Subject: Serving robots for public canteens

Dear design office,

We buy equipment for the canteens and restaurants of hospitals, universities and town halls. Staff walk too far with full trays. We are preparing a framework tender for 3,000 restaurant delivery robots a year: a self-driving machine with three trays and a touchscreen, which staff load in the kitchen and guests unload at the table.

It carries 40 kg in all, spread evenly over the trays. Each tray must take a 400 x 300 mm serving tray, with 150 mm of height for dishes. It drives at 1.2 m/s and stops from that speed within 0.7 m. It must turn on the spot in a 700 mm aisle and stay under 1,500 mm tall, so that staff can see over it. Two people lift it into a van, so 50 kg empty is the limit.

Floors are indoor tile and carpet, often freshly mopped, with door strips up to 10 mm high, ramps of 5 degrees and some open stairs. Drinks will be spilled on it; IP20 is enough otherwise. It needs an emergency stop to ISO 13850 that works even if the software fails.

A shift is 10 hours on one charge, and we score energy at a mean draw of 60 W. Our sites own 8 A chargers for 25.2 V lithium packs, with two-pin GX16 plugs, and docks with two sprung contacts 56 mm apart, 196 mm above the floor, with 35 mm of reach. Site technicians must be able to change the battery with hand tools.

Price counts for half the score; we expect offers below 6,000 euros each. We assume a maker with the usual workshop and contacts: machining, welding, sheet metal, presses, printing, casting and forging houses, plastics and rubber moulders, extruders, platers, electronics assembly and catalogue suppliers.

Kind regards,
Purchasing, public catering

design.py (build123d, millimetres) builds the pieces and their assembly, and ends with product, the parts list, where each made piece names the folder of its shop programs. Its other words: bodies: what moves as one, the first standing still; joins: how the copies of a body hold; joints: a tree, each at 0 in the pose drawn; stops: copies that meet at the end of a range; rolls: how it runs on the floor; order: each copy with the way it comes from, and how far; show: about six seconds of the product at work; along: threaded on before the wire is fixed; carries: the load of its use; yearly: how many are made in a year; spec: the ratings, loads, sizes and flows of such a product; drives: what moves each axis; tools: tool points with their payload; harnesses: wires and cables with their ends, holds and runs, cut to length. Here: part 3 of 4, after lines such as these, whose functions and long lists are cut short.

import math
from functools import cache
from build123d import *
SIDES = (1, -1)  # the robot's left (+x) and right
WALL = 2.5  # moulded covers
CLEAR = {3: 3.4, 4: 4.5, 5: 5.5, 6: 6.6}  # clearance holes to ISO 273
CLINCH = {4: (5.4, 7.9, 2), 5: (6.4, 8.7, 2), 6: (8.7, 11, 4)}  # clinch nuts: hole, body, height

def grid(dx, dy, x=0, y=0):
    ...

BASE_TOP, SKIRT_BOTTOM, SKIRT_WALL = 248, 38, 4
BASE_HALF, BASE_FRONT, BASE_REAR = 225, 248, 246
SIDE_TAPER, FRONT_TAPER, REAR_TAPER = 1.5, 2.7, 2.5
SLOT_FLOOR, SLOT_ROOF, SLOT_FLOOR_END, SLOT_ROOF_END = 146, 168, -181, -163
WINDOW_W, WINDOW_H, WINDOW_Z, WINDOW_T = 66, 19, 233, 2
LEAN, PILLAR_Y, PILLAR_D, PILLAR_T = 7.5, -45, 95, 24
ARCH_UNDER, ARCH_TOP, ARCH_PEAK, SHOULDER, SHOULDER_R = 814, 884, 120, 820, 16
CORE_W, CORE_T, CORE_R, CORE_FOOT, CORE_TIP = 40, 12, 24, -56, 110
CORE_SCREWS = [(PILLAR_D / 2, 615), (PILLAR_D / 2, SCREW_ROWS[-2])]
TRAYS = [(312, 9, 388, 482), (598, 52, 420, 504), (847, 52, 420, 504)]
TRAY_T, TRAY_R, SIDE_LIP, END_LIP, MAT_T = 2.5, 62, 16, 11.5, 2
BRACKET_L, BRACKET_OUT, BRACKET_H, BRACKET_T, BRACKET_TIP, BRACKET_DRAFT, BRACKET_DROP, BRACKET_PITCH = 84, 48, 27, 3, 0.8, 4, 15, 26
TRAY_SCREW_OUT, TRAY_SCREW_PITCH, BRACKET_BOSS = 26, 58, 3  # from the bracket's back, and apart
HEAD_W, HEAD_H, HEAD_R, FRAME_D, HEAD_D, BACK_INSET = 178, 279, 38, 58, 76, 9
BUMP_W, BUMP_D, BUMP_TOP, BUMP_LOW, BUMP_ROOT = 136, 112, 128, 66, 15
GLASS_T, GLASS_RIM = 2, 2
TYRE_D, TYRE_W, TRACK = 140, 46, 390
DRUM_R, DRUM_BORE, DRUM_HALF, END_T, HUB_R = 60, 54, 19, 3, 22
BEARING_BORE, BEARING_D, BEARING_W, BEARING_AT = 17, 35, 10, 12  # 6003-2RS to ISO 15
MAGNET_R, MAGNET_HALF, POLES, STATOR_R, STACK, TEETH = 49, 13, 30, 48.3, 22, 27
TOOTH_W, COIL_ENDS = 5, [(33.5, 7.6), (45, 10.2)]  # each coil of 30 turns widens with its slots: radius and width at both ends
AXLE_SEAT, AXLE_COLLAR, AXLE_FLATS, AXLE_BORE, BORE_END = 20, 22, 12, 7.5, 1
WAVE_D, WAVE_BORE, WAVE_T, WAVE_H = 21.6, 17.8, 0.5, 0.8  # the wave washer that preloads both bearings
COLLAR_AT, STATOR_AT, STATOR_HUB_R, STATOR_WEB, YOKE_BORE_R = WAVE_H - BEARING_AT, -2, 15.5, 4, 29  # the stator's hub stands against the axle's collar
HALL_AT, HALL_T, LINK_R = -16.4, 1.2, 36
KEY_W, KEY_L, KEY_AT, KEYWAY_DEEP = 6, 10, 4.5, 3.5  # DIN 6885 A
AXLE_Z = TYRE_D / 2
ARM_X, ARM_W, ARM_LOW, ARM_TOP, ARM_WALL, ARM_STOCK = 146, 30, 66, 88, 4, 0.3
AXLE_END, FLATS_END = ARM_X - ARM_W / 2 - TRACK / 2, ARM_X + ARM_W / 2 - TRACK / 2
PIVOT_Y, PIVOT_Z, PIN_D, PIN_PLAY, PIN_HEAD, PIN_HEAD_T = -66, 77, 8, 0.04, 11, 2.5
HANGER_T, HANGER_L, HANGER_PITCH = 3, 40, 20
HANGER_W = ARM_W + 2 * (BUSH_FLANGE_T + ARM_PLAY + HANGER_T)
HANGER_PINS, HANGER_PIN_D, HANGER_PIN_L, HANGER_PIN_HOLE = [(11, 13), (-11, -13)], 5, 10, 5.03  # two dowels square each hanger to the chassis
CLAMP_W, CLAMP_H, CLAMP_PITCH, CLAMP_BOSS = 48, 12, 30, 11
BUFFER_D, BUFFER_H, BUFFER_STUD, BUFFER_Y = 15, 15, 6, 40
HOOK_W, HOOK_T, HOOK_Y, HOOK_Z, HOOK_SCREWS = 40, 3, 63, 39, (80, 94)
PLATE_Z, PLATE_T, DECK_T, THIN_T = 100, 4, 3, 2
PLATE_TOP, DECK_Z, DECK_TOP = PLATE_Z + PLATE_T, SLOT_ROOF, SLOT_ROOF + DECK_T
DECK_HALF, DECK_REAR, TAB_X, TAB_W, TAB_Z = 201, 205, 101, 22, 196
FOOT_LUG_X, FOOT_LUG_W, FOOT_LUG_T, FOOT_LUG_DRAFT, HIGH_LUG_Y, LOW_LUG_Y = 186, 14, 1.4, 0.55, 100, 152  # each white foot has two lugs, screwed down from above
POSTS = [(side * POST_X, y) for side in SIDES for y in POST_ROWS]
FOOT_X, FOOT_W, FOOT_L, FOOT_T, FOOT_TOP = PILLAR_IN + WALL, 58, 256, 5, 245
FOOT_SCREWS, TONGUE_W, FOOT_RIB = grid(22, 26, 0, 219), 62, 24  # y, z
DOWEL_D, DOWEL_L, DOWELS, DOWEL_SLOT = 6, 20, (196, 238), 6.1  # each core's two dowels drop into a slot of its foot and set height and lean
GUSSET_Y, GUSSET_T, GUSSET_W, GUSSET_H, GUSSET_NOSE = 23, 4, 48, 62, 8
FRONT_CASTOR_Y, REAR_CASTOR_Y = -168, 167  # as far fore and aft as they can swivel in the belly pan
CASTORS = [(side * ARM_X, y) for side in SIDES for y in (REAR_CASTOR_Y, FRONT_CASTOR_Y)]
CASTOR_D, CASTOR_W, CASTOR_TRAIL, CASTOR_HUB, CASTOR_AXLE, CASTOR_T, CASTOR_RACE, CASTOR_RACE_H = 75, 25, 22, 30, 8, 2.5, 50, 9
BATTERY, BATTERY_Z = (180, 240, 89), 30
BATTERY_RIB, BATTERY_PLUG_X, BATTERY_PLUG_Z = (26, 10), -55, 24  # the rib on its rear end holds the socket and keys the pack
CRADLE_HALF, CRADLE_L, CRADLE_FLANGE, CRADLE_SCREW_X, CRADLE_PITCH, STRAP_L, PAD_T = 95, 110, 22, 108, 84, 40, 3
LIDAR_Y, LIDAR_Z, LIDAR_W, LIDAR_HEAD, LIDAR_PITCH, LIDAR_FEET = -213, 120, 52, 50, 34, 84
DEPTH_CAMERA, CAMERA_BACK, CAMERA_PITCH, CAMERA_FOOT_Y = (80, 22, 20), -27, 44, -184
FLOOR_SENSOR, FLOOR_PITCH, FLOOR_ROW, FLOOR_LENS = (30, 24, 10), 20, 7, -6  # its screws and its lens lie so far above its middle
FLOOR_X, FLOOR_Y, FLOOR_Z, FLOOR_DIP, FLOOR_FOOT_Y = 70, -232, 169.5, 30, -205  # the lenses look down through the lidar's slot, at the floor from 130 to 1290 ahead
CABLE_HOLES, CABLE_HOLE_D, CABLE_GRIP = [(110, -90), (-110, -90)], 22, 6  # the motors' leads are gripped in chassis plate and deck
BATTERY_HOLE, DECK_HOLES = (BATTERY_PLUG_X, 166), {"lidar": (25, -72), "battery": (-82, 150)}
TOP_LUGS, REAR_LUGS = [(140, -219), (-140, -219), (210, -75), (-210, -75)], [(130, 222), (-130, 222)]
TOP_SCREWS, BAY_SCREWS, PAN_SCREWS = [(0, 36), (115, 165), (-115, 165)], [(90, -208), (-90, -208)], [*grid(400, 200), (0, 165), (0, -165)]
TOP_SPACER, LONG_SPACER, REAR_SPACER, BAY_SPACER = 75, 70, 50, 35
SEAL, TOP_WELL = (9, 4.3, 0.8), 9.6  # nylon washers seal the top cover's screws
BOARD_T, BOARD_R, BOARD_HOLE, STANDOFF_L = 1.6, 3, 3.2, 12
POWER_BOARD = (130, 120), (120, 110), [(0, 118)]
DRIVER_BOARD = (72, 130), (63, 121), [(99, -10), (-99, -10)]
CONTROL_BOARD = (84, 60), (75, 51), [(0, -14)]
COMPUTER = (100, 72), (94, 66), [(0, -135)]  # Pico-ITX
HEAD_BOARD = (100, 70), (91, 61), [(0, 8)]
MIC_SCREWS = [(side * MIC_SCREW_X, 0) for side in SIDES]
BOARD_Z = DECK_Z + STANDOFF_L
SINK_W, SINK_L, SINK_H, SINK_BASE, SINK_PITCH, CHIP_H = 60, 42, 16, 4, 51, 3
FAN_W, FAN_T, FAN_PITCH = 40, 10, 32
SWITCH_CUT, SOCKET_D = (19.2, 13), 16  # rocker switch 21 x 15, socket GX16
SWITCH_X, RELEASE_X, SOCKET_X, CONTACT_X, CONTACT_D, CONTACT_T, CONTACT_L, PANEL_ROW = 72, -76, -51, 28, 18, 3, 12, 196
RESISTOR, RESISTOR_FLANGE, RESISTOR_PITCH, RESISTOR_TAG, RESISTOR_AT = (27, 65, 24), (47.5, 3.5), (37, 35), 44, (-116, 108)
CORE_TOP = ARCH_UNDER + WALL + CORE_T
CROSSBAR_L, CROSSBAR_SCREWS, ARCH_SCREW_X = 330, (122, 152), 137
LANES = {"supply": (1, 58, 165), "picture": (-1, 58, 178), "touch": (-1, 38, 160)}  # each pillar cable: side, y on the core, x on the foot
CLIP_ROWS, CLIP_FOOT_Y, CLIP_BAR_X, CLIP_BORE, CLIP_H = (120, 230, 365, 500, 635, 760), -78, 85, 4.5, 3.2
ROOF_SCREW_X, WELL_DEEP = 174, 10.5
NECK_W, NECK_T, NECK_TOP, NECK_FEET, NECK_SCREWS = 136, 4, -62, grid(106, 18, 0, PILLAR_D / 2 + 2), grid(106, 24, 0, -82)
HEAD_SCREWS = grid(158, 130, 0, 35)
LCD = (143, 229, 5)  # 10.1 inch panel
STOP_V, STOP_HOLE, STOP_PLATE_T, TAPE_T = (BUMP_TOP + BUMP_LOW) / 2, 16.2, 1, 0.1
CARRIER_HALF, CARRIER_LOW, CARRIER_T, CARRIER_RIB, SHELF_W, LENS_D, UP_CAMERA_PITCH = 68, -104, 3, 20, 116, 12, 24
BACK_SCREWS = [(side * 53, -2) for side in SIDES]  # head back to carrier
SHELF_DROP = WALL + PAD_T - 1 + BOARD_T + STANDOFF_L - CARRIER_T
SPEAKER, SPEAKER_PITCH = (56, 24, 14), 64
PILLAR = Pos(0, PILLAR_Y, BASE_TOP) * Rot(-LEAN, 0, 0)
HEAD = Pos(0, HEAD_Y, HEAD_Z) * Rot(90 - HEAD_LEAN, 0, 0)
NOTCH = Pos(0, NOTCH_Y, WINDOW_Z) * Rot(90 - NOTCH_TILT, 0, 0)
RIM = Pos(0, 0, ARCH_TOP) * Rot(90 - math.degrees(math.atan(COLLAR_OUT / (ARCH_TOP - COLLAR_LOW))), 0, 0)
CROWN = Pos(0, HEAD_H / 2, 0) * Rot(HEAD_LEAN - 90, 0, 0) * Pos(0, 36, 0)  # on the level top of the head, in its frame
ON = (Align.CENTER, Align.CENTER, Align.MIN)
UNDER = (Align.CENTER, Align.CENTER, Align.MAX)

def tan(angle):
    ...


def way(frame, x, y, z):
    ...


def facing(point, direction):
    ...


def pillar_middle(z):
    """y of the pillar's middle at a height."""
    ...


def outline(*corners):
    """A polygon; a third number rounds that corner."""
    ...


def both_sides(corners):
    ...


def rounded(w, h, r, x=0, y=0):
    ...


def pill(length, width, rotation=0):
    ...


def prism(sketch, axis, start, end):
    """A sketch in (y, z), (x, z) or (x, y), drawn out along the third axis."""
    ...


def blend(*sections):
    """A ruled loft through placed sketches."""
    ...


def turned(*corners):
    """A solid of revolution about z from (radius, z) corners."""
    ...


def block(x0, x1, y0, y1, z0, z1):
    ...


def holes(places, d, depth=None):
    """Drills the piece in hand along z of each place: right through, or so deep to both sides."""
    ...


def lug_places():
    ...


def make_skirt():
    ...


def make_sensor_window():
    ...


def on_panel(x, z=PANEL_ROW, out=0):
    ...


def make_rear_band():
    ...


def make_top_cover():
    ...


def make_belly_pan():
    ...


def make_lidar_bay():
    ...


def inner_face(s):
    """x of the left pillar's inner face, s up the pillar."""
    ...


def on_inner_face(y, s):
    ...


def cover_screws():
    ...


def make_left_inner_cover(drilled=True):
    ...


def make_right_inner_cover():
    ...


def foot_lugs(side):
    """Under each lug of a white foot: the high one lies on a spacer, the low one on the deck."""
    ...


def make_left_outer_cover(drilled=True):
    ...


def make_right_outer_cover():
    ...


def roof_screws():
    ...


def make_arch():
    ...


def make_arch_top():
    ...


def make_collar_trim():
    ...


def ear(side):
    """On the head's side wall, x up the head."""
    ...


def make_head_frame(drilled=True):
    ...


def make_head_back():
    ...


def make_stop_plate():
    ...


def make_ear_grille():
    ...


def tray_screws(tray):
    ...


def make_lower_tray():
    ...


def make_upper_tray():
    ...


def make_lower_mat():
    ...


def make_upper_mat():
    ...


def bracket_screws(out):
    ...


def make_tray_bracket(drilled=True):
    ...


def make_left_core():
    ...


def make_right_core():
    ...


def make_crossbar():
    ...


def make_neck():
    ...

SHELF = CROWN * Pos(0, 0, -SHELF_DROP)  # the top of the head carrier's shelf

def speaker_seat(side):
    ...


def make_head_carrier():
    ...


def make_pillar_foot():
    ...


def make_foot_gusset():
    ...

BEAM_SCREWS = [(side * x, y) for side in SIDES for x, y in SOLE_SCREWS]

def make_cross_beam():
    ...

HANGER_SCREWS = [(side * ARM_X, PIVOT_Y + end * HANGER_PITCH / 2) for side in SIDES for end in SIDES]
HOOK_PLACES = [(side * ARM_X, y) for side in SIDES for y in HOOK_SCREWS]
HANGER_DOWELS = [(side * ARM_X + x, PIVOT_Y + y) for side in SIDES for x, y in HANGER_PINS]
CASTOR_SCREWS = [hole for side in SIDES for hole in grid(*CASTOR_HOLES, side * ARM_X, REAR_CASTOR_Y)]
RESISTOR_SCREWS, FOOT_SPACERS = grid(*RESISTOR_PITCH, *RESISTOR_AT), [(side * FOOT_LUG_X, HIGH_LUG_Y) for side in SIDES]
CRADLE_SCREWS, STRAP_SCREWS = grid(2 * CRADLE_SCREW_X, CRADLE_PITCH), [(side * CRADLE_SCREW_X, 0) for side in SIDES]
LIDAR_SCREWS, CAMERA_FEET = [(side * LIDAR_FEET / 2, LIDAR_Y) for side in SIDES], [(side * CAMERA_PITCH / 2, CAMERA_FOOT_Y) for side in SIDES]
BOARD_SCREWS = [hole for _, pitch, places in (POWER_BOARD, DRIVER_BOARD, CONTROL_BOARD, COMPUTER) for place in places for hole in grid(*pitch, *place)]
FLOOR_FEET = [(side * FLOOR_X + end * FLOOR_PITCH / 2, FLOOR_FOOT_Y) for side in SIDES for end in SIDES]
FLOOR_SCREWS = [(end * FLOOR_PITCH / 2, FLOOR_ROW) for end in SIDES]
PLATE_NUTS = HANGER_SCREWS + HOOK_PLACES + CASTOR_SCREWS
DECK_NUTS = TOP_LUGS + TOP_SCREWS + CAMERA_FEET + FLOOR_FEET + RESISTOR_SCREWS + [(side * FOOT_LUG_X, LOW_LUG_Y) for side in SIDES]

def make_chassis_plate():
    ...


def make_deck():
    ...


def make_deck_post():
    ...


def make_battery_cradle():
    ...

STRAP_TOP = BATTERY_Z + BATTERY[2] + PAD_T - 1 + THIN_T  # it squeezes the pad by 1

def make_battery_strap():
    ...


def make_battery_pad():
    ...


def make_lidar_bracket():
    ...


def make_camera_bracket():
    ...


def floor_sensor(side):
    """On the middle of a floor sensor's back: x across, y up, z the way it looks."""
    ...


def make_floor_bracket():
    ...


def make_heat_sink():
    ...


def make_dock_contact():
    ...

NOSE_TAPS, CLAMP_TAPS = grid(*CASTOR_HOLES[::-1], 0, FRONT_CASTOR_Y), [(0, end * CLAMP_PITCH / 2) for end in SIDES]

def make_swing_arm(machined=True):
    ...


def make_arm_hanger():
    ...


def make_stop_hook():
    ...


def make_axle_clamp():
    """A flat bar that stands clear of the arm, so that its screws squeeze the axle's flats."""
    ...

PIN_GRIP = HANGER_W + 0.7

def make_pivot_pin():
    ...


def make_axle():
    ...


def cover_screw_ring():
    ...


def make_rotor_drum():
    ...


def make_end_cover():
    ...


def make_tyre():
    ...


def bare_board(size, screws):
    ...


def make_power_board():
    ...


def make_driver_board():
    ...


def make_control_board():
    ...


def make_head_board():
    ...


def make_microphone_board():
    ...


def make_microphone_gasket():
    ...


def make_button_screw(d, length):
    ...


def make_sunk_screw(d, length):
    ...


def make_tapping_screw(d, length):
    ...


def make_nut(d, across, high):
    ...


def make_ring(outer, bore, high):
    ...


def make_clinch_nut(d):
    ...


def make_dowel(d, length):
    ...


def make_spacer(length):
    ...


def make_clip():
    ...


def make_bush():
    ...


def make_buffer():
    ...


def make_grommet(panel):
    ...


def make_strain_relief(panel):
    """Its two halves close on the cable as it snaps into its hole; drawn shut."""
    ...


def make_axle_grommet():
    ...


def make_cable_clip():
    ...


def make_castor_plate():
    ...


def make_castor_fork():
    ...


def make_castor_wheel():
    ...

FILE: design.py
def make_stator_core():
    with BuildPart() as core:
        with BuildSketch():
            Circle(STATOR_R)
            Circle(STATOR_R - 2, mode=Mode.SUBTRACT)
            with PolarLocations(STATOR_R, TEETH, 180 / TEETH):
                Rectangle(6, 2, mode=Mode.SUBTRACT)
            with PolarLocations(39.5, TEETH):
                Rectangle(16, TOOTH_W)
            Circle(33)
            Circle(YOKE_BORE_R, mode=Mode.SUBTRACT)
        extrude(amount=STACK / 2, both=True)
        with Locations((0, 0, STATOR_AT)):
            Cylinder(YOKE_BORE_R + 1, STATOR_WEB, align=ON)
            Cylinder(STATOR_HUB_R, STACK / 2 - STATOR_AT - 0.5, align=ON)
        Hole(AXLE_SEAT / 2)
        add(block(0, AXLE_SEAT / 2 + 2.8, -KEY_W / 2, KEY_W / 2, -12, 12), mode=Mode.SUBTRACT)
    return core.part


def make_stator_winding():
    with BuildPart() as coil:
        add(blend(*[Plane.YZ.offset(r) * rounded(w, STACK + 7, 3.4) for r, w in COIL_ENDS]))
        add(prism(rounded(TOOTH_W, STACK, 0.05), "x", 0, STATOR_R), mode=Mode.SUBTRACT)
    with BuildPart() as winding:
        with PolarLocations(0, TEETH):
            add(coil.part)
        add(Pos(0, 0, HALL_AT + HALL_T) * make_ring(2 * LINK_R + 6, 2 * LINK_R, 1.5))  # phase links
    return winding.part


def make_sensor_board():
    with BuildPart() as board:
        add(Pos(0, 0, HALL_AT) * make_ring(94, 49, HALL_T))
        with PolarLocations(46.2, 3, 180 / TEETH, 120):  # Hall switches in every third slot, 240 electrical degrees apart
            add(block(-0.7, 0.7, -2, 2, -15.5, -11.3))
    return board.part


def make_magnet_ring():
    with BuildPart() as magnets:
        with BuildSketch():
            Circle(DRUM_BORE - 0.02)
            Circle(MAGNET_R, mode=Mode.SUBTRACT)
            with PolarLocations(MAGNET_R, POLES):
                Rectangle(5, 1, mode=Mode.SUBTRACT)
        extrude(amount=MAGNET_HALF, both=True)
    return magnets.part


def make_key():
    return prism(pill(KEY_L, KEY_W, 90), "x", 0, KEY_W)


def make_wave_washer():
    rise = (WAVE_H - WAVE_T) / 2
    turns = [math.radians(angle) for angle in range(0, 360, 10)]
    rims = [Edge.make_spline([(d / 2 * math.cos(a), d / 2 * math.sin(a), rise + rise * math.cos(3 * a)) for a in turns], periodic=True) for d in (WAVE_BORE, WAVE_D)]
    with BuildPart() as washer:
        extrude(Face.make_surface_from_curves(*rims), amount=WAVE_T, dir=(0, 0, 1))
    return washer.part


BATTERY_SOCKET = Pos(BATTERY_PLUG_X, BATTERY[1] / 2 + BATTERY_RIB[1], BATTERY_PLUG_Z) * Rot(-90, 0, 0)


def make_battery():
    with BuildPart() as battery:
        extrude(rounded(*BATTERY[:2], 10), amount=BATTERY[2])
        chamfer(battery.edges().filter_by(Plane.XY), 3)
        add(prism(rounded(BATTERY_RIB[0], 2 * BATTERY_RIB[1], 3, BATTERY_PLUG_X, BATTERY[1] / 2), "z", 5, BATTERY[2] - 3))
        with Locations(BATTERY_SOCKET):  # XT60 socket
            Box(16, 8.6, 16, mode=Mode.SUBTRACT)
            with Locations(*[(side * 3.6, 0, -2) for side in SIDES]):
                Cylinder(2.1, 6, align=UNDER)
    return battery.part


def make_lidar():
    with BuildPart() as lidar:
        extrude(rounded(LIDAR_W, LIDAR_W, 6), amount=SLOT_FLOOR - WALL - 1 - LIDAR_Z)
        Cylinder(LIDAR_HEAD / 2, SLOT_ROOF - 1.5 - LIDAR_Z, align=ON)
        fillet(lidar.edges().sort_by(Axis.Z)[-1], 2)
        holes(grid(LIDAR_PITCH, LIDAR_PITCH), 3, 6)
        with Locations((0, LIDAR_W / 2, 11)):
            Box(6.6, 6, 4.6, mode=Mode.SUBTRACT)
    return lidar.part


def make_floor_sensor():
    with BuildPart() as sensor:
        extrude(rounded(*FLOOR_SENSOR[:2], 2), amount=FLOOR_SENSOR[2])
        holes([(0, FLOOR_LENS, FLOOR_SENSOR[2])], 6, 0.5)
        holes(FLOOR_SCREWS, 3, 6)
        with Locations((0, FLOOR_ROW)):
            Box(6.6, 4.6, 6, mode=Mode.SUBTRACT)
    return sensor.part


def make_brake_resistor():
    with BuildPart() as resistor:
        Box(*RESISTOR, align=ON)
        with Locations((0, 0, RESISTOR[2])):
            with GridLocations(5, 0, 5, 1):
                Box(2.5, RESISTOR[1], 5, mode=Mode.SUBTRACT)
        extrude(rounded(RESISTOR_FLANGE[0], RESISTOR[1], 2), amount=RESISTOR_FLANGE[1])
        holes(grid(*RESISTOR_PITCH), CLEAR[4])
        with Locations(facing((0, 0, RESISTOR[2] / 2), (0, 1, 0))):
            Cylinder(1.5, 2 * RESISTOR_TAG)
    return resistor.part


def make_depth_camera():
    with BuildPart() as camera:
        extrude(pill(*DEPTH_CAMERA[:2]), amount=DEPTH_CAMERA[2])
        holes([(x, 0, DEPTH_CAMERA[2]) for x in (-22, -7, 7, 22)], 9, 1)
        holes([(side * CAMERA_PITCH / 2, 0) for side in SIDES], 3, 6)
        with Locations((DEPTH_CAMERA[0] / 2, 0, DEPTH_CAMERA[2] / 2)):  # USB-C socket
            Box(13, 3.4, 9, mode=Mode.SUBTRACT)
    return camera.part


# The computer's sockets: middle of the mouth above its board, the way out, width, height
PORTS = {"HDMI": ((-50, -12, 5), (-1, 0, 0), 15, 6), "head USB": ((-50, 12, 5), (-1, 0, 0), 13, 6), "camera USB": ((50, -12, 5), (1, 0, 0), 13, 6), "control USB": ((50, 12, 5), (1, 0, 0), 13, 6),
         "supply": ((-31, 29, 7), (0, 0, 1), 7.6, 6), "fan": ((31, 29, 6), (0, 0, 1), 6.2, 4.8)}
AERIAL_PORTS = [(side * 32, -29, BOARD_T + 1.3) for side in SIDES]


def make_computer():
    with BuildPart() as computer:
        add(bare_board(COMPUTER[0], grid(*COMPUTER[1])))
        with Locations((0, 0, BOARD_T)):
            Box(24, 24, CHIP_H, align=ON)
            with GridLocations(0, SINK_PITCH, 1, 2):
                Cylinder(3, CHIP_H, align=ON)
        holes([(0, side * SINK_PITCH / 2) for side in SIDES], 3)
        for (x, y, z), out, wide, high in PORTS.values():
            with Locations(Location(Plane((x, y, z + BOARD_T), x_dir=(0, 1, 0) if out[0] else (1, 0, 0), z_dir=out))):
                Box(wide + 1.5, 2 * z if out[0] else high + 1.5, 14 if out[0] else z, align=UNDER)
                Box(wide, high, 12 if out[0] else 5, align=UNDER, mode=Mode.SUBTRACT)
        with Locations(*AERIAL_PORTS):
            Cylinder(1, 1.3, align=UNDER)
    return computer.part


def make_fan_frame():
    with BuildPart() as frame:
        extrude(rounded(FAN_W, FAN_W, 4), amount=FAN_T)
        Hole(FAN_W / 2 - 1)
        Cylinder(10, 1.5, align=ON)
        with PolarLocations(14, 4):
            Box(11, 2, 1.5, align=ON)
        add(turned((0, 0), (1.5, 0), (1.5, FAN_T - 1.2), (2.5, FAN_T - 1.2), (2.5, FAN_T - 0.6), (0, FAN_T - 0.6)))
        holes(grid(FAN_PITCH, FAN_PITCH), CLEAR[3])
    return frame.part


def make_fan_rotor():
    with BuildPart() as rotor:
        add(Pos(0, 0, 1.7) * make_ring(20, 3.1, FAN_T - 3))
        with Locations((0, 0, 5.2)):
            with PolarLocations(13.4, 7):
                Box(9, 7.5, 0.8, rotation=(35, 0, 0))
    return rotor.part


def make_aerial():
    return prism(rounded(45, 11, 1), "z", 0, 0.8)


def make_cover_glass():
    return prism(rounded(HEAD_W - 2 * GLASS_RIM - 1, HEAD_H - 2 * GLASS_RIM - 1, HEAD_R - GLASS_RIM - 0.5), "z", -GLASS_T, 0)


DISPLAY_PORTS = {"HDMI": (-14, 0, -13), "touch": (30, 0, -13)}


def make_display():
    with BuildPart() as display:
        with Locations((0, 0, -GLASS_T)):
            Box(*LCD, align=UNDER)
        add(block(-48, 48, 0, 60, -18, -GLASS_T - LCD[2]))
        for port, size in (("HDMI", (15, 18, 6)), ("touch", (6.6, 6, 4.6))):
            with Locations(DISPLAY_PORTS[port]):
                Box(*size, mode=Mode.SUBTRACT)
    return display.part


def make_up_camera():
    with BuildPart() as camera:
        extrude(rounded(UP_CAMERA_PITCH + 8, 22, 3), amount=-10)
        Cylinder(LENS_D / 2 - 0.2, SHELF_DROP + CARRIER_T - WALL - 0.4, align=ON)
        holes([(side * UP_CAMERA_PITCH / 2, 0) for side in SIDES], 3, 6)
        with Locations((0, 0, -10)):
            Box(6.6, 4.6, 6, mode=Mode.SUBTRACT)
    return camera.part


def make_speaker():
    with BuildPart() as speaker:
        extrude(rounded(*SPEAKER[:2], 4), amount=SPEAKER[2])
        extrude(pill(SPEAKER_PITCH + 8, 8), amount=2)
        add(blend(Pos(0, 0, SPEAKER[2] - 4) * pill(24, 8), Pos(0, 0, SPEAKER[2]) * pill(48, 19)), mode=Mode.SUBTRACT)
        holes([(side * SPEAKER_PITCH / 2, 0) for side in SIDES], CLEAR[3])
    return speaker.part


STOP_TABS = grid(8.8, 13.3)


def make_stop_body():
    return turned((0, -9.5), (8, -9.5), (8, 0), (10, 0), (10, 5, 1.2), (6.7, 5), (6.7, 0.2), (0, 0.2))


def make_stop_head():
    return turned((0, 4.2), (6.55, 4.2), (6.55, 13), (15, 13, 1.5), (15, 27, 7), (0, 27))


def make_stop_contacts():
    with BuildPart() as contacts:
        add(prism(rounded(20, 20, 2), "z", -15.5, -9.5))
        add(block(-8.6, 8.6, -8.9, 8.9, -28, -15.5))
        with Locations(*[(x, y, -31) for x, y in STOP_TABS]):
            Box(2.8, 0.5, 6)
    return contacts.part


POLE_PITCH, TAB_PITCH = 6.6, 7


def make_switch_housing(poles):
    length, width = SWITCH_CUT
    with BuildPart() as housing:
        extrude(rounded(21, 15, 1), amount=2)
        Box(length - 0.3, width - 0.3, 12.5, align=UNDER)
        add(prism(outline(*both_sides([(length / 2 - 0.2, -WALL), (length / 2 + 0.5, -WALL - 0.1), (length / 2 - 0.2, -8)])), "y", -2.8, 2.8))
        add(block(1.15 - length / 2, length / 2 - 1.15, 0.85 - width / 2, width / 2 - 0.85, -4.6, 3), mode=Mode.SUBTRACT)
        holes([facing((0, 0, 1), (0, 1, 0))], 1.3, width / 2 - 0.4)
        with Locations((TAB_PITCH / 2, 0, -12.5)):
            with GridLocations(TAB_PITCH, POLE_PITCH, 2, poles):
                Box(0.8, 4.8, 7.5, align=UNDER)
    return housing.part

def make_switch_rocker():
    half = SWITCH_CUT[1] / 2
    with BuildPart() as rocker:
        add(prism(outline((0, 1.6), (7.4, 4.4), (7.8, 0.4), (-7.2, -2.2), (-7.9, 1.6)), "y", 1 - half, half - 1))
        with Locations(facing((0, 0, 1), (0, 1, 0))):
            Cylinder(0.6, 2 * half - 0.9)
    return rocker.part


def make_charge_socket():
    with BuildPart() as socket:
        add(turned((0, -9), (SOCKET_D / 2, -9), (SOCKET_D / 2, 0), (9.5, 0), (9.5, 1.5), (7.9, 1.5), (7.9, 6.5), (6.3, 6.5), (6.3, -3), (0, -3)))
        with Locations(*[(side * 3.2, 0, -5) for side in SIDES]):
            Cylinder(1.2, 17)
    return socket.part


# ---------------------------------------------------------------- where each copy stands, by piece and by use
def from_above(points, z):
    return [Pos(x, y, z) for x, y in points]


def from_below(points, z):
    return [Pos(x, y, z) * FLIP for x, y in points]


def within(frame, places):
    return [frame * place for place in places]


def mirrored(places):
    return [facing((-p.position.X, p.position.Y, p.position.Z), Vector(way(p, 0, 0, 1)) - Vector(2 * way(p, 0, 0, 1)[0], 0, 0)) for p in places]


def each_side(places):
    return {name: places(side) for name, side in HANDS.items()}


def each_wheel(*places):
    return each_side(lambda side: within(wheel(side), places))


def wheel(side):
    return Pos(side * TRACK / 2, 0, AXLE_Z) * Rot(0, 0, 90 - 90 * side) * Rot(0, 90, 0)


def tray_place(tray):
    return Pos(0, pillar_middle(tray[0] - BRACKET_DROP) - tray[1], tray[0])


def bracket_places(tray):
    return [tray_place(tray) * Pos(side * (tray_screws(tray)[0][0] + TRAY_SCREW_OUT), tray[1]) * Rot(0, 0, 90 + 90 * side) for side in SIDES]


def aerial_place(side):
    z = 233
    return Pos(side * (BASE_HALF + (BASE_TOP - z) * tan(SIDE_TAPER) - SKIRT_WALL), -128, z) * Rot(0, -side * (90 + SIDE_TAPER), 0) * Rot(0, 0, 90)


def clip_places(lane):
    """The clips of one pillar cable from the foot to the crossbar, x along the cable, each with the copy that it sticks on."""
    side, y, x = LANES[lane]
    at = lambda point, along, out: Location(Plane(point, x_dir=along, z_dir=out))
    core = "Left core-1" if side > 0 else "Right core-1"
    return [(at((side * x, CLIP_FOOT_Y if side < 0 else 96, DECK_TOP + FOOT_T), (0, 1, 0) if side < 0 else (1, -1, 0), (0, 0, 1)), f"Pillar foot-{SIDES.index(side) + 1}"),
            *[(PILLAR * at((side * (inner_face(s) + WALL + CORE_T), y, s), (0, 0, 1), (side, 0, 0)), core) for s in CLIP_ROWS],
            (PILLAR * at((side * CLIP_BAR_X, y, CORE_TOP + CORE_T), (-side, 0, 0), (0, 0, 1)), "Crossbar-1")]


HANDS = {"left": 1, "right": -1}
FLIP = Rot(180, 0, 0)
SINK = Pos(*COMPUTER[2][0], BOARD_Z + BOARD_T + CHIP_H)
STOP = HEAD * Pos(0, STOP_V, -BUMP_D - TAPE_T - STOP_PLATE_T) * FLIP
CARRIER_Z = WALL - HEAD_D
MIC_SEAT = HEAD * SHELF * Pos(0, 0, STANDOFF_L - CARRIER_T + BOARD_T)
HEAD_BOARD_SCREWS = grid(*HEAD_BOARD[1], *HEAD_BOARD[2][0])
PILLAR_SCREWS = [PILLAR * on_inner_face(y, s) * Pos(0, 0, 2 - WELL_DEEP) for y, s in cover_screws()]
BEARINGS = {f"{name} {end}": [wheel(side) * Pos(0, 0, z)] for name, side in HANDS.items() for end, z in (("drum", BEARING_AT), ("cover", -BEARING_AT - BEARING_W))}
FEET = {side: Pos(side * FOOT_X, 0, DECK_TOP) * Rot(0, 0, 90 - 90 * side) for side in SIDES}
MIDDLE_SCREWS = [PILLAR * on_inner_face(*screw) for screw in CORE_SCREWS]
CASTOR_PLACES = {k: [Pos(x, y, PLATE_Z)] for k, (x, y) in enumerate(CASTORS, 1)}
FRONT_CASTORS = {hand: CASTORS.index((side * ARM_X, FRONT_CASTOR_Y)) + 1 for hand, side in HANDS.items()}
CLAMP_Z = AXLE_Z - AXLE_FLATS / 2

PLACES = {
    "Chassis plate": [Pos(0, 0, PLATE_Z)],
    "Deck": [Pos(0, 0, DECK_Z)],
    "Deck post": from_above(POSTS, PLATE_TOP),
    "Battery cradle": [Pos(0, 0, BATTERY_Z)],
    "Battery strap": [Pos(0, 0, STRAP_TOP)],
    "Battery pad": [Pos(0, 0, STRAP_TOP - THIN_T - PAD_T)],
    "Lidar bracket": [Pos(0, LIDAR_Y, LIDAR_Z)],
    "Camera bracket": [Pos(0, 0, DECK_TOP)],
    "Floor bracket": each_side(lambda side: [Pos(side * FLOOR_X, 0, DECK_TOP)]),
    "Heat sink": [SINK],  # on thermal paste
    "Swing arm": each_side(lambda side: [Pos(side * ARM_X, 0, 0)]),
    "Arm hanger": each_side(lambda side: [Pos(side * ARM_X, PIVOT_Y, PLATE_Z)]),
    "Stop hook": each_side(lambda side: [Pos(side * ARM_X, 0, PLATE_Z)]),
    "Axle clamp": each_side(lambda side: [Pos(side * ARM_X, 0, CLAMP_Z)]),
    "Pivot pin": each_side(lambda side: [Pos(side * (ARM_X + HANGER_W / 2), PIVOT_Y, PIVOT_Z) * Rot(0, -90 * side, 0)]),
    "Axle": each_wheel(Pos()),
    "Rotor drum": each_wheel(Pos()),
    "End cover": each_wheel(FLIP),
    "Tyre": each_wheel(Pos()),
    "Skirt": [Pos()],
    "Belly pan": [Pos()],
    "Top cover": [Pos()],
    "Rear band": [Pos()],
    "Lidar bay": [Pos()],
    "Sensor window": [NOTCH * Pos(0, 0, -SKIRT_WALL - WINDOW_T)],
    "Dock contact": [on_panel(side * CONTACT_X) for side in SIDES],
    "Pillar foot": each_side(lambda side: [FEET[side]]),
    "Foot gusset": each_side(lambda side: [FEET[side] * Location(Plane((-FOOT_T, end * GUSSET_Y - GUSSET_T / 2, FOOT_T), x_dir=(-1, 0, 0), z_dir=(0, 1, 0))) for end in SIDES]),
    "Cross beam": [Pos(0, 0, DECK_Z)],
    **{name: [PILLAR] for name in ("Left core", "Right core", "Left inner cover", "Right inner cover", "Left outer cover", "Right outer cover", "Arch", "Arch top")},
    "Crossbar": [PILLAR * Pos(0, 0, CORE_TOP)],
    "Collar trim": [PILLAR * RIM],
    **{name: [HEAD] for name in ("Neck", "Head frame", "Head back", "Head carrier", "Cover glass", "Display")},
    "Stop plate": [STOP * Pos(0, 0, -STOP_PLATE_T)],
    "Ear grille": each_side(lambda side: [HEAD * ear(side)]),
    "Microphone gasket": [MIC_SEAT],
    "Lower tray": [tray_place(TRAYS[0])],
    "Upper tray": [tray_place(tray) for tray in TRAYS[1:]],
    "Lower mat": [tray_place(TRAYS[0]) * Pos(0, 0, TRAY_T)],
    "Upper mat": [tray_place(tray) * Pos(0, 0, TRAY_T) for tray in TRAYS[1:]],
    "Tray bracket": each_side(lambda side: [bracket_places(tray)[side < 0] for tray in TRAYS]),
    "Power board": from_above(POWER_BOARD[2], BOARD_Z),
    "Driver board": from_above(DRIVER_BOARD[2], BOARD_Z),
    "Control board": from_above(CONTROL_BOARD[2], BOARD_Z),
    "Head board": within(HEAD, from_above(HEAD_BOARD[2], CARRIER_Z + STANDOFF_L)),
    "Microphone board": [MIC_SEAT * FLIP],
    **{name: each_wheel(Pos()) for name in ("Stator core", "Stator winding", "Hall board", "Magnet ring")},
    "Encoder ring": each_wheel(Pos(0, 0, -DRUM_HALF)),
    "Stator key": each_wheel(Pos(AXLE_SEAT / 2 - KEYWAY_DEEP, 0, KEY_AT)),
    "Bearing inner ring": BEARINGS,
    "Bearing outer ring": BEARINGS,
    "Wave washer": each_wheel(Pos(0, 0, -BEARING_AT)),
    "Pivot bush": each_side(lambda side: [facing((side * ARM_X + end * ARM_W / 2, PIVOT_Y, PIVOT_Z), (end, 0, 0)) for end in SIDES]),
    "Pivot clip": each_side(lambda side: [Pos(side * (ARM_X + HANGER_W / 2 - PIN_GRIP - 0.05), PIVOT_Y, PIVOT_Z) * Rot(0, 0, 90 - 90 * side) * Rot(0, -90, 0)]),
    "Rubber stop": {f"{name} {use}": [place] for name, side in HANDS.items() for use, place in (
        ("plate", Pos(side * ARM_X, BUFFER_Y, PLATE_Z) * FLIP), ("hook", Pos(side * ARM_X, BUFFER_Y, HOOK_Z + HOOK_T)))},
    "Castor plate": {k: [Pos(x, y, PLATE_Z) * Rot(0, 0, 90 * (y == FRONT_CASTOR_Y))] for k, (x, y) in enumerate(CASTORS, 1)},
    "Castor fork": CASTOR_PLACES,
    "Castor wheel": {k: [Pos(x, y + CASTOR_TRAIL, CASTOR_D / 2) * Rot(0, 90, 0)] for k, (x, y) in enumerate(CASTORS, 1)},
    "Battery": [Pos(0, 0, BATTERY_Z)],
    "Lidar": [Pos(0, LIDAR_Y, LIDAR_Z)],
    "Depth camera": [NOTCH * Pos(0, 0, CAMERA_BACK)],
    "Floor sensor": each_side(lambda side: [floor_sensor(side)]),
    "Computer": from_above(COMPUTER[2], BOARD_Z),
    "Fan frame": [SINK * Pos(0, 0, SINK_H)],
    "Fan rotor": [SINK * Pos(0, 0, SINK_H)],
    "Aerial": each_side(lambda side: [aerial_place(side)]),
    "Upward camera": [HEAD * SHELF * Pos(0, 0, -CARRIER_T)],
    "Camera glass": [HEAD * CROWN * Pos(0, 0, -2)],
    "Speaker": each_side(lambda side: [HEAD * speaker_seat(side)]),
    **{name: [STOP] for name in ("Stop button body", "Stop button head", "Stop button contacts")},
    "Stop button nut": [STOP * Pos(0, 0, -STOP_PLATE_T - TAPE_T - WALL - 4)],
    "Switch housing": [on_panel(SWITCH_X)],
    "Switch rocker": [on_panel(SWITCH_X)],
    "Release housing": [on_panel(RELEASE_X)],
    "Release rocker": [on_panel(RELEASE_X)],
    "Brake resistor": from_above([RESISTOR_AT], DECK_TOP),
    "Charge socket": [on_panel(SOCKET_X)],
    "Socket nut": [on_panel(SOCKET_X, out=-WALL) * FLIP],
    "Plate grommet": from_above([BATTERY_HOLE], PLATE_Z),
    "Deck grommet": from_above(DECK_HOLES.values(), DECK_Z),
    "Plate strain relief": each_side(lambda side: from_above([CABLE_HOLES[side < 0]], PLATE_Z)),
    "Deck strain relief": each_side(lambda side: from_above([CABLE_HOLES[side < 0]], DECK_Z)),
    "Axle grommet": each_wheel(Pos(0, 0, AXLE_END)),
    "Cable clip": {lane: [place for place, _ in clip_places(lane)] for lane in LANES},
    "Spacer M4x75": from_above(TOP_LUGS + TOP_SCREWS, DECK_TOP),
    "Spacer M4x70": from_below(PAN_SCREWS, PLATE_Z),
    "Spacer M4x50": {"skirt": from_above(REAR_LUGS, PLATE_TOP), "feet": from_above(FOOT_SPACERS, DECK_TOP + FOOT_T)},
    "Spacer M4x35": from_above(BAY_SCREWS, PLATE_TOP),
    "Standoff": {"deck": from_above(BOARD_SCREWS, DECK_Z), "head": within(HEAD, from_above(HEAD_BOARD_SCREWS, CARRIER_Z)), "shelf": within(HEAD * SHELF, from_above(MIC_SCREWS, -CARRIER_T))},
    "Clinch nut M6": {"plate": from_above(PLATE_NUTS, PLATE_TOP), "beam": from_below(BEAM_SCREWS, DECK_Z - THIN_T)},
    "Clinch nut M5": within(HEAD, from_below(NECK_SCREWS, -HEAD_D - NECK_T)),
    "Clinch nut M4": {"deck": from_below(DECK_NUTS, DECK_Z), "tabs": [on_panel(side * TAB_X, TAB_Z, -WALL - DECK_T) * FLIP for side in SIDES],
                      **{f"{name} hook": from_below([(side * ARM_X, BUFFER_Y)], HOOK_Z) for name, side in HANDS.items()}},
    "Sealing washer": from_above(TOP_SCREWS, DECK_TOP + TOP_SPACER + WALL),
    "Nut M5": {use: [on_panel(side * CONTACT_X, out=-WALL - back) * FLIP for side in SIDES] for use, back in (("contact", 0), ("lug", 3.3))},
    "Screw M6x12": {"castor": from_below(CASTOR_SCREWS, PLATE_Z - CASTOR_T), "hanger": from_below(HANGER_SCREWS, PLATE_Z - HANGER_T), "hook": from_below(HOOK_PLACES, PLATE_Z - HOOK_T),
                    **each_side(lambda side: within(Pos(side * ARM_X, 0), from_below(NOSE_TAPS, PLATE_Z - CASTOR_T)))},
    "Screw M6x16": {"post": from_below(POSTS, PLATE_Z), "deck": from_above(POSTS, DECK_TOP + FOOT_T), "beam": from_above(BEAM_SCREWS, DECK_TOP + FOOT_T)},
    "Screw M6x25": each_side(lambda side: within(Pos(side * ARM_X, 0), from_below(CLAMP_TAPS, CLAMP_Z - CLAMP_H))),
    "Hanger dowel": from_above(HANGER_DOWELS, PLATE_Z - HANGER_T - 1),
    "Screw M6x20": {"crossbar": within(PILLAR, from_above([(side * x, PILLAR_D / 2) for side in SIDES for x in CROSSBAR_SCREWS], CORE_TOP + CORE_T)),
                    **each_side(lambda side: [facing((side * (FOOT_X + CORE_T), y, z), (side, 0, 0)) for y, z in FOOT_SCREWS])},
    "Dowel": each_side(lambda side: [facing((side * (FOOT_X + CORE_T), 0, z), (-side, 0, 0)) for z in DOWELS]),
    "Screw M5x12": {"neck": within(PILLAR, from_below(NECK_FEET, CORE_TOP - NECK_T)), "head": within(HEAD, from_above(NECK_SCREWS, CARRIER_Z + CARRIER_T))},
    "Screw M5x16": each_side(lambda side: [place for tray in TRAYS for place in within(bracket_places(tray)[side < 0], bracket_screws(BRACKET_T))]),
    "Screw M4x8": {"cradle": from_below(CRADLE_SCREWS, PLATE_Z - THIN_T), "strap": from_above(STRAP_SCREWS, PLATE_TOP + THIN_T),
                   "lidar": from_below(LIDAR_SCREWS, PLATE_Z - THIN_T), "camera": from_above(CAMERA_FEET, DECK_TOP + THIN_T), "bay": from_above(BAY_SCREWS, PLATE_TOP + BAY_SPACER + WALL),
                   "top": from_above(TOP_SCREWS, DECK_TOP + TOP_SPACER + WALL + SEAL[2]), "floor": from_above(FLOOR_FEET, DECK_TOP + THIN_T), "pan": from_below(PAN_SCREWS, PLATE_Z - LONG_SPACER - WALL),
                   "resistor": from_above(RESISTOR_SCREWS, DECK_TOP + RESISTOR_FLANGE[1]), **each_side(lambda side: [place * Pos(0, 0, FOOT_LUG_T) for place in foot_lugs(side)]),
                   "band": [on_panel(side * TAB_X, TAB_Z) for side in SIDES], "arch": within(PILLAR, from_below([(side * ARCH_SCREW_X, PILLAR_D / 2) for side in SIDES], ARCH_UNDER))},
    "Sunk screw M4x10": lug_places(),
    "Sunk screw M3x8": {k: within(tray_place(tray), from_above(tray_screws(tray), TRAY_T)) for k, tray in enumerate(TRAYS)},
    "Screw M3x6": {"boards": from_above(BOARD_SCREWS, BOARD_Z + BOARD_T), "lidar": from_below(grid(LIDAR_PITCH, LIDAR_PITCH, 0, LIDAR_Y), LIDAR_Z - THIN_T),
                   "camera": within(NOTCH, from_below([(x, 0) for x, _ in CAMERA_FEET], CAMERA_BACK - THIN_T)),
                   "head board": within(HEAD, from_above(HEAD_BOARD_SCREWS, CARRIER_Z + STANDOFF_L + BOARD_T)), "microphones": within(MIC_SEAT, from_above(MIC_SCREWS, 0)),
                   "head back": within(HEAD, from_below(BACK_SCREWS, -HEAD_D)),
                   **{f"{name} floor": within(floor_sensor(side), from_below(FLOOR_SCREWS, -THIN_T)) for name, side in HANDS.items()},
                   **each_side(lambda side: within(HEAD * speaker_seat(side), from_above([(end * SPEAKER_PITCH / 2, 0) for end in SIDES], 2)))},
    "Screw M3x8": {**each_wheel(*from_below(cover_screw_ring(), -DRUM_HALF - END_T)), "sink": within(SINK, from_above([(0, side * SINK_PITCH / 2) for side in SIDES], SINK_BASE)),
                   "upward camera": within(HEAD * SHELF, from_above([(side * UP_CAMERA_PITCH / 2, 0) for side in SIDES], 0)),
                   "left pillar": MIDDLE_SCREWS, "right pillar": mirrored(MIDDLE_SCREWS)},
    "Screw M3x16": within(SINK, from_above(grid(FAN_PITCH, FAN_PITCH), SINK_H + FAN_T)),
    "Tapping screw": {"left": PILLAR_SCREWS, "right": mirrored(PILLAR_SCREWS), "arch": [PILLAR * place * Pos(0, 0, -WELL_DEEP - 6) for place in roof_screws()],
                      "head": within(HEAD, from_below(HEAD_SCREWS, -FRAME_D - 8))},
}


def uses(piece):
    """Each copy of a piece: its use and its place."""
    groups = PLACES[piece] if isinstance(PLACES[piece], dict) else {None: PLACES[piece]}
    return [(use, place) for use, places in groups.items() for place in places]


def named(piece, *wanted):
    """Names of a piece's copies, all or those of the given uses."""
    return [f"{piece}-{k}" for k, (use, _) in enumerate(uses(piece), 1) if use in wanted or not wanted]


def one(piece, *wanted):
    return named(piece, *wanted)[0]


def placed(piece, shape):
    return [place * shape for _, place in uses(piece)]


if __name__ == "__main__":
    assembly = Compound(children=[
        *placed("Chassis plate", make_chassis_plate()),  # Chassis plate
        *placed("Deck", make_deck()),  # Deck
        *placed("Deck post", make_deck_post()),  # Deck post
        *placed("Battery cradle", make_battery_cradle()),  # Battery cradle
        *placed("Battery strap", make_battery_strap()),  # Battery strap
        *placed("Battery pad", make_battery_pad()),  # Battery pad
        *placed("Lidar bracket", make_lidar_bracket()),  # Lidar bracket
        *placed("Camera bracket", make_camera_bracket()),  # Camera bracket
        *placed("Floor bracket", make_floor_bracket()),  # Floor bracket
        *placed("Heat sink", make_heat_sink()),  # Heat sink
        *placed("Swing arm", make_swing_arm()),  # Swing arm
        *placed("Arm hanger", make_arm_hanger()),  # Arm hanger
        *placed("Stop hook", make_stop_hook()),  # Stop hook
        *placed("Axle clamp", make_axle_clamp()),  # Axle clamp
        *placed("Pivot pin", make_pivot_pin()),  # Pivot pin
        *placed("Axle", make_axle()),  # Axle
        *placed("Rotor drum", make_rotor_drum()),  # Rotor drum
        *placed("End cover", make_end_cover()),  # End cover
        *placed("Tyre", make_tyre()),  # Tyre
        *placed("Skirt", make_skirt()),  # Skirt
        *placed("Belly pan", make_belly_pan()),  # Belly pan
        *placed("Top cover", make_top_cover()),  # Top cover
        *placed("Rear band", make_rear_band()),  # Rear band
        *placed("Lidar bay", make_lidar_bay()),  # Lidar bay
        *placed("Sensor window", make_sensor_window()),  # Sensor window
        *placed("Dock contact", make_dock_contact()),  # Dock contact
        *placed("Pillar foot", make_pillar_foot()),  # Pillar foot
        *placed("Foot gusset", make_foot_gusset()),  # Foot gusset
        *placed("Cross beam", make_cross_beam()),  # Cross beam
        *placed("Left core", make_left_core()),  # Left core
        *placed("Right core", make_right_core()),  # Right core
        *placed("Left inner cover", make_left_inner_cover()),  # Left inner cover
        *placed("Right inner cover", make_right_inner_cover()),  # Right inner cover
        *placed("Left outer cover", make_left_outer_cover()),  # Left outer cover
        *placed("Right outer cover", make_right_outer_cover()),  # Right outer cover
        *placed("Arch", make_arch()),  # Arch
        *placed("Arch top", make_arch_top()),  # Arch top
        *placed("Crossbar", make_crossbar()),  # Crossbar
        *placed("Collar trim", make_collar_trim()),  # Collar trim
        *placed("Neck", make_neck()),  # Neck
        *placed("Head frame", make_head_frame()),  # Head frame
        *placed("Head back", make_head_back()),  # Head back
        *placed("Head carrier", make_head_carrier()),  # Head carrier
        *placed("Cover glass", make_cover_glass()),  # Cover glass
        *placed("Display", make_display()),  # Display
        *placed("Stop plate", make_stop_plate()),  # Stop plate
        *placed("Ear grille", make_ear_grille()),  # Ear grille
        *placed("Microphone gasket", make_microphone_gasket()),  # Microphone gasket
        *placed("Lower tray", make_lower_tray()),  # Lower tray
        *placed("Upper tray", make_upper_tray()),  # Upper tray
        *placed("Lower mat", make_lower_mat()),  # Lower mat
        *placed("Upper mat", make_upper_mat()),  # Upper mat
        *placed("Tray bracket", make_tray_bracket()),  # Tray bracket
        *placed("Power board", make_power_board()),  # Power board
        *placed("Driver board", make_driver_board()),  # Driver board
        *placed("Control board", make_control_board()),  # Control board
        *placed("Head board", make_head_board()),  # Head board
        *placed("Microphone board", make_microphone_board()),  # Microphone board
        *placed("Stator core", make_stator_core()),  # Stator core
        *placed("Stator winding", make_stator_winding()),  # Stator winding
        *placed("Hall board", make_sensor_board()),  # Hall board
        *placed("Magnet ring", make_magnet_ring()),  # Magnet ring
        *placed("Encoder ring", make_ring(64, 52, 1.5)),  # Encoder ring
        *placed("Stator key", make_key()),  # Stator key
        *placed("Bearing inner ring", make_ring(22.8, BEARING_BORE, BEARING_W)),  # Bearing inner ring
        *placed("Bearing outer ring", make_ring(BEARING_D, 22.9, BEARING_W)),  # Bearing outer ring
        *placed("Wave washer", make_wave_washer()),  # Wave washer
        *placed("Pivot bush", make_bush()),  # Pivot bush
        *placed("Pivot clip", make_clip()),  # Pivot clip
        *placed("Rubber stop", make_buffer()),  # Rubber stop
        *placed("Castor plate", make_castor_plate()),  # Castor plate
        *placed("Castor fork", make_castor_fork()),  # Castor fork
        *placed("Castor wheel", make_castor_wheel()),  # Castor wheel
        *placed("Battery", make_battery()),  # Battery
        *placed("Lidar", make_lidar()),  # Lidar
        *placed("Depth camera", make_depth_camera()),  # Depth camera
        *placed("Floor sensor", make_floor_sensor()),  # Floor sensor
        *placed("Computer", make_computer()),  # Computer
        *placed("Fan frame", make_fan_frame()),  # Fan frame
        *placed("Fan rotor", make_fan_rotor()),  # Fan rotor
        *placed("Aerial", make_aerial()),  # Aerial
        *placed("Upward camera", make_up_camera()),  # Upward camera
        *placed("Camera glass", make_ring(LENS_D - 0.1, 0, 2)),  # Camera glass
        *placed("Speaker", make_speaker()),  # Speaker
        *placed("Stop button body", make_stop_body()),  # Stop button body
        *placed("Stop button head", make_stop_head()),  # Stop button head
        *placed("Stop button contacts", make_stop_contacts()),  # Stop button contacts
        *placed("Stop button nut", make_ring(20, 16, 4)),  # Stop button nut
        *placed("Switch housing", make_switch_housing(1)),  # Switch housing
        *placed("Switch rocker", make_switch_rocker()),  # Switch rocker
        *placed("Release housing", make_switch_housing(2)),  # Release housing
        *placed("Release rocker", make_switch_rocker()),  # Release rocker
        *placed("Brake resistor", make_brake_resistor()),  # Brake resistor
        *placed("Charge socket", make_charge_socket()),  # Charge socket
        *placed("Socket nut", make_nut(SOCKET_D, 19, 3)),  # Socket nut
        *placed("Plate grommet", make_grommet(PLATE_T)),  # Plate grommet
        *placed("Deck grommet", make_grommet(DECK_T)),  # Deck grommet
        *placed("Plate strain relief", make_strain_relief(PLATE_T)),  # Plate strain relief
        *placed("Deck strain relief", make_strain_relief(DECK_T)),  # Deck strain relief
        *placed("Axle grommet", make_axle_grommet()),  # Axle grommet
        *placed("Cable clip", make_cable_clip()),  # Cable clip
        *placed("Spacer M4x75", make_spacer(TOP_SPACER)),  # Spacer M4x75
        *placed("Spacer M4x70", make_spacer(LONG_SPACER)),  # Spacer M4x70
        *placed("Spacer M4x50", make_spacer(REAR_SPACER)),  # Spacer M4x50
        *placed("Spacer M4x35", make_spacer(BAY_SPACER)),  # Spacer M4x35
        *placed("Standoff", make_ring(4.2, 3, STANDOFF_L)),  # Standoff
        *placed("Clinch nut M6", make_clinch_nut(6)),  # Clinch nut M6
        *placed("Clinch nut M5", make_clinch_nut(5)),  # Clinch nut M5
        *placed("Clinch nut M4", make_clinch_nut(4)),  # Clinch nut M4
        *placed("Sealing washer", make_ring(*SEAL)),  # Sealing washer
        *placed("Dowel", make_dowel(DOWEL_D, DOWEL_L)),  # Dowel
        *placed("Hanger dowel", make_dowel(HANGER_PIN_D, HANGER_PIN_L)),  # Hanger dowel
        *placed("Nut M5", make_nut(5, 8, 2.5)),  # Nut M5
        *placed("Screw M6x12", make_button_screw(6, 12)),  # Screw M6x12
        *placed("Screw M6x16", make_button_screw(6, 16)),  # Screw M6x16
        *placed("Screw M6x20", make_button_screw(6, 20)),  # Screw M6x20
        *placed("Screw M6x25", make_button_screw(6, 25)),  # Screw M6x25
        *placed("Screw M5x12", make_button_screw(5, 12)),  # Screw M5x12
        *placed("Screw M5x16", make_button_screw(5, 16)),  # Screw M5x16
        *placed("Screw M4x8", make_button_screw(4, 8)),  # Screw M4x8
        *placed("Sunk screw M4x10", make_sunk_screw(4, 10)),  # Sunk screw M4x10
        *placed("Sunk screw M3x8", make_sunk_screw(3, 8)),  # Sunk screw M3x8
        *placed("Screw M3x6", make_button_screw(3, 6)),  # Screw M3x6
        *placed("Screw M3x8", make_button_screw(3, 8)),  # Screw M3x8
        *placed("Screw M3x16", make_button_screw(3, 16)),  # Screw M3x16
        *placed("Tapping screw", make_tapping_screw(2.9, 9.5)),  # Tapping screw
    ])


# ---------------------------------------------------------------- the product
def made(material, finish, *names, **more):
    return {name: {"folder": name.lower().replace(" ", "_"), "material": material, "finish": finish, **more} for name in names}


def unit(what, material, finish, grams, **more):
    return {"bought": what, "material": material, "finish": finish, "grams": grams, **more}


def thread(d, start, end, male=False):
    return {"male": male, "d": d, "pitch": {3: 0.5, 4: 0.7, 5: 0.8, 6: 1, 16: 1}[d], "from": list(start), "to": list(end)}


def tapped(d, points, depth):
    return [thread(d, (x, y, 0), (x, y, depth)) for x, y in points]


def spacer(length):
    return unit(f"hexagon standoff M4 x {length}, male-female, 7 across flats", "zinc steel", "zinc steel", round(length * 0.32), threads=[thread(4, (0, 0, 0), (0, 0, -6), True), thread(4, (0, 0, length), (0, 0, length - 10))])


GREY, WHITE, DARK = "#6e6e78 plastic", "#f4f4f7 plastic", "#333336 plastic"
STATOR = "frameless outer-rotor brushless hub motor 108 x 26, 27 slots, 30 poles, 24 V 100 W, 6 N m at 5.5 A, 17 N m peak, with Hall and encoder board"
CASTOR = "swivel castor, short trail, top plate 77 x 67, 75 x 25 polyurethane, 75 kg"
SCREEN = "touch display 10.1 inch 1200 x 1920, HDMI and USB, 5 V 4 W, with bonded cover glass"
STOP_BUTTON = "mushroom emergency stop switch for a 16.2 hole in a panel up to 4, latching, 2 NC, 5 A"
SWITCH = "snap-in power rocker switch for a 2.5 panel, 1-pole, 10 A 36 V DC"
RELEASE = "snap-in rocker switch for a 2.5 panel, 2-pole, 10 A 36 V DC"
FAN = "axial fan 40 x 40 x 10, 12 V 1 W"

PIECES = {
    **made("mild steel S235", "black paint", "Chassis plate", "Deck"),
    **made("mild steel S235", "zinc steel", "Arm hanger", "Stop hook", "Pillar foot", "Foot gusset", "Left core", "Right core", "Neck"),
    **made("steel DC01", "zinc steel", "Battery cradle", "Battery strap", "Lidar bracket", "Camera bracket", "Floor bracket", "Cross beam"),
    **made("free-cutting steel 11SMnPb30", "zinc steel", "Deck post"),
    **made("steel C45", "blackened steel", "Axle", "Pivot pin"),
    **made("aluminium 6063-T6", "aluminium", "Crossbar", "Axle clamp", "Heat sink"),
    **made("aluminium A380", "aluminium", "Swing arm", "Rotor drum", "End cover"),
    **made("aluminium A380", "#222224 paint", "Tray bracket"),
    **made("aluminium 5052-H32", "#222224 paint", "Lower tray", "Upper tray"),
    **made("aluminium 5052-H32", "aluminium", "Head carrier"),
    **made("aluminium 5052-H32", "#f2c200 paint", "Stop plate"),
    **made("brass C360", "nickel", "Dock contact"),
    **made("rubber NR", "black rubber", "Tyre"),
    **made("silicone", "#48484a plastic", "Lower mat", "Upper mat"),
    **made("foam", "black foam", "Battery pad", "Microphone gasket"),
    **made("ABS", GREY, "Skirt", "Belly pan"),
    **made("ABS", "#48484b plastic", "Top cover"),
    **made("ABS", "black plastic", "Lidar bay"),
    **made("PC", "#1c1c20 plastic", "Sensor window"),  # a grade that passes infrared
    **made("PC-ABS", GREY, "Left inner cover", "Right inner cover", "Arch", "Head frame"),
    **made("PC-ABS", WHITE, "Left outer cover", "Right outer cover", "Rear band", "Arch top", "Collar trim", "Head back"),
    **made("PC-ABS", DARK, "Ear grille"),
    **made("FR4", "green", "Power board", "Driver board", "Control board", "Head board", "Microphone board"),
    "Stator core": unit(STATOR, "electrical steel", "steel", 560),
    "Stator winding": unit(STATOR, "copper", "copper", 300),
    "Hall board": unit(STATOR, "FR4", "green plastic", 12),
    "Magnet ring": unit("magnet rotor 108 x 98 x 26 for the frameless hub motor, 30 poles NdFeB in a steel ring", "steel", "nickel", 310),
    "Encoder ring": unit("magnetic encoder ring 64 x 52 x 1.5, 64 pole pairs", "hard ferrite", "black ferrite", 6),
    "Stator key": unit("parallel key DIN 6885 A 6 x 6 x 10", "steel C45", "steel", 2.5),
    "Bearing inner ring": {"bought": "BEARING 6003"},
    "Bearing outer ring": {"bought": "BEARING 6003"},
    "Wave washer": unit("wave spring washer 21.6 x 17.8 x 0.5, 1.3 high when free, 80 N at 0.8", "spring steel", "bright steel", 0.5, flexible=True),

    "Pivot bush": unit("flanged plain bush 8 x 10 x 9.5, polymer", "PA6", "dark grey plastic", 0.5),
    "Pivot clip": {"bought": "DIN6799 7"},
    "Rubber stop": unit("rubber stop buffer 15 x 15, one stud M4 x 6", "rubber", "black rubber", 5, threads=[thread(4, (0, 0, 0), (0, 0, -BUFFER_STUD), True)]),
    "Castor plate": unit(CASTOR, "zinc steel", "zinc steel", 150),
    "Castor fork": unit(CASTOR, "zinc steel", "zinc steel", 185),
    "Castor wheel": unit(CASTOR, "rubber", "dark grey", 87),
    "Battery": unit("lithium-ion battery pack 7S6P of 21700 cells, 25.2 V 30 Ah, 20 A, 240 x 180 x 89, with protection board and thermistor, XT60 socket in a keying rib", "ABS", "#24509a plastic", 4400),
    "Lidar": unit("time-of-flight lidar 52 x 52 x 46.5, 30 m, 5 V 2 W, UART", "PC", "black plastic", 130, threads=tapped(3, grid(LIDAR_PITCH, LIDAR_PITCH), 6)),
    "Depth camera": unit("infrared stereo depth camera 80 x 22 x 20, USB-C, 5 V 2.5 W", "aluminium", "black plastic", 60, threads=tapped(3, [(x, 0) for x, _ in CAMERA_FEET], 6)),
    "Floor sensor": unit("time-of-flight range sensor 30 x 24 x 10, 64 zones, 45 degree field, 2 m, 5 V 0.5 W, UART", "ABS", "black plastic", 8, threads=tapped(3, FLOOR_SCREWS, 6)),
    "Computer": unit("Pico-ITX single-board computer, eight cores, Wi-Fi and LTE, 12 V 15 W", "FR4", "#1d6b45 plastic", 75, threads=tapped(3, [(0, side * SINK_PITCH / 2) for side in SIDES], BOARD_T + CHIP_H)),
    "Fan frame": unit(FAN, "PBT", "black plastic", 10),
    "Fan rotor": unit(FAN, "PBT", "black plastic", 5),
    "Aerial": unit("self-adhesive dual-band antenna 45 x 11 with U.FL lead", "FR4", "black plastic", 2),
    "Cover glass": unit(SCREEN, "glass", "#161618 paint", 230),
    "Display": unit(SCREEN, "steel", "steel", 260),
    "Upward camera": unit("infrared camera module 32 x 22, USB, 5 V 1 W", "ABS", "black plastic", 14, threads=tapped(3, [(side * UP_CAMERA_PITCH / 2, 0) for side in SIDES], -6)),
    "Camera glass": unit("acrylic optical window 11.9 x 2", "acrylic", "clear", 0.3),
    "Speaker": unit("boxed loudspeaker 56 x 24 x 14, 4 ohm, 3 W", "ABS", "black plastic", 22),
    "Stop button body": unit(STOP_BUTTON, "pa6", "black plastic", 5, threads=[thread(16, (0, 0, -9.5), (0, 0, -0.5), True)]),
    "Stop button head": unit(STOP_BUTTON, "pa6", "red plastic", 6),
    "Stop button nut": unit(STOP_BUTTON, "pa6", "grey plastic", 1.5, threads=tapped(16, [(0, 0)], 4)),
    "Stop button contacts": unit(STOP_BUTTON, "pa6", "grey plastic", 5),
    "Switch housing": unit(SWITCH, "pa66", "black plastic", 3),
    "Switch rocker": unit(SWITCH, "pa66", "black plastic", 1),
    "Release housing": unit(RELEASE, "pa66", "black plastic", 4),
    "Release rocker": unit(RELEASE, "pa66", "grey plastic", 1),
    "Brake resistor": unit("wirewound braking resistor in an aluminium housing 65 x 47.5 x 24, 1 ohm, rated 100 W", "aluminium", "aluminium", 115),
    "Charge socket": unit("panel socket GX16, 2 pins, 10 A", "zinc", "nickel", 9, threads=[thread(16, (0, 0, -9), (0, 0, 0), True)]),
    "Socket nut": unit("panel nut M16 x 1, 19 across flats", "brass", "nickel", 3, threads=tapped(16, [(0, 0)], 3)),
    "Plate grommet": unit("rubber grommet for a 22 hole in 4 sheet, bore 18", "rubber", "black rubber", 1.8),
    "Deck grommet": unit("rubber grommet for a 22 hole in 3 sheet, bore 18", "rubber", "black rubber", 1.7),
    "Plate strain relief": unit("split snap-in strain-relief bushing for a 22 hole in 4 sheet, cable 6", "PA6", "black plastic", 3.5),
    "Deck strain relief": unit("split snap-in strain-relief bushing for a 22 hole in 3 sheet, cable 6", "PA6", "black plastic", 3.2),
    "Axle grommet": unit("rubber strain-relief grommet for a 7.5 bore, cable 5", "rubber", "black rubber", 0.4),
    "Cable clip": unit("self-adhesive cable clip 12 x 12 for cables of 4 to 4.5", "PA6", "black plastic", 0.3),
    **{f"Spacer M4x{length}": spacer(length) for length in (TOP_SPACER, LONG_SPACER, REAR_SPACER, BAY_SPACER)},
    "Standoff": {"bought": f"STANDOFF M3x{STANDOFF_L}"},
    **{f"Clinch nut M{d}": {"bought": f"CLINCH M{d}"} for d in CLINCH},
    "Sealing washer": {"bought": "NYLON M4"},
    "Dowel": {"bought": f"ISO2338 {DOWEL_D}x{DOWEL_L}"},
    "Hanger dowel": {"bought": f"ISO2338 {HANGER_PIN_D}x{HANGER_PIN_L}"},
    "Nut M5": {"bought": "ISO4035 M5"},
    **{name: {"bought": name.replace("Screw", "ISO7380"), "finish": "blackened steel"} for name in PLACES if name.startswith("Screw M")},  # all machine screws have a locking patch
    "Sunk screw M4x10": {"bought": "ISO10642 M4x10"},
    "Sunk screw M3x8": {"bought": "ISO10642 M3x8", "finish": "blackened steel"},
    "Tapping screw": {"bought": "TAPPING 2.9x9.5", "finish": "blackened steel"},
}

TRAY_COPIES, MAT_COPIES = named("Lower tray") + named("Upper tray"), named("Lower mat") + named("Upper mat")
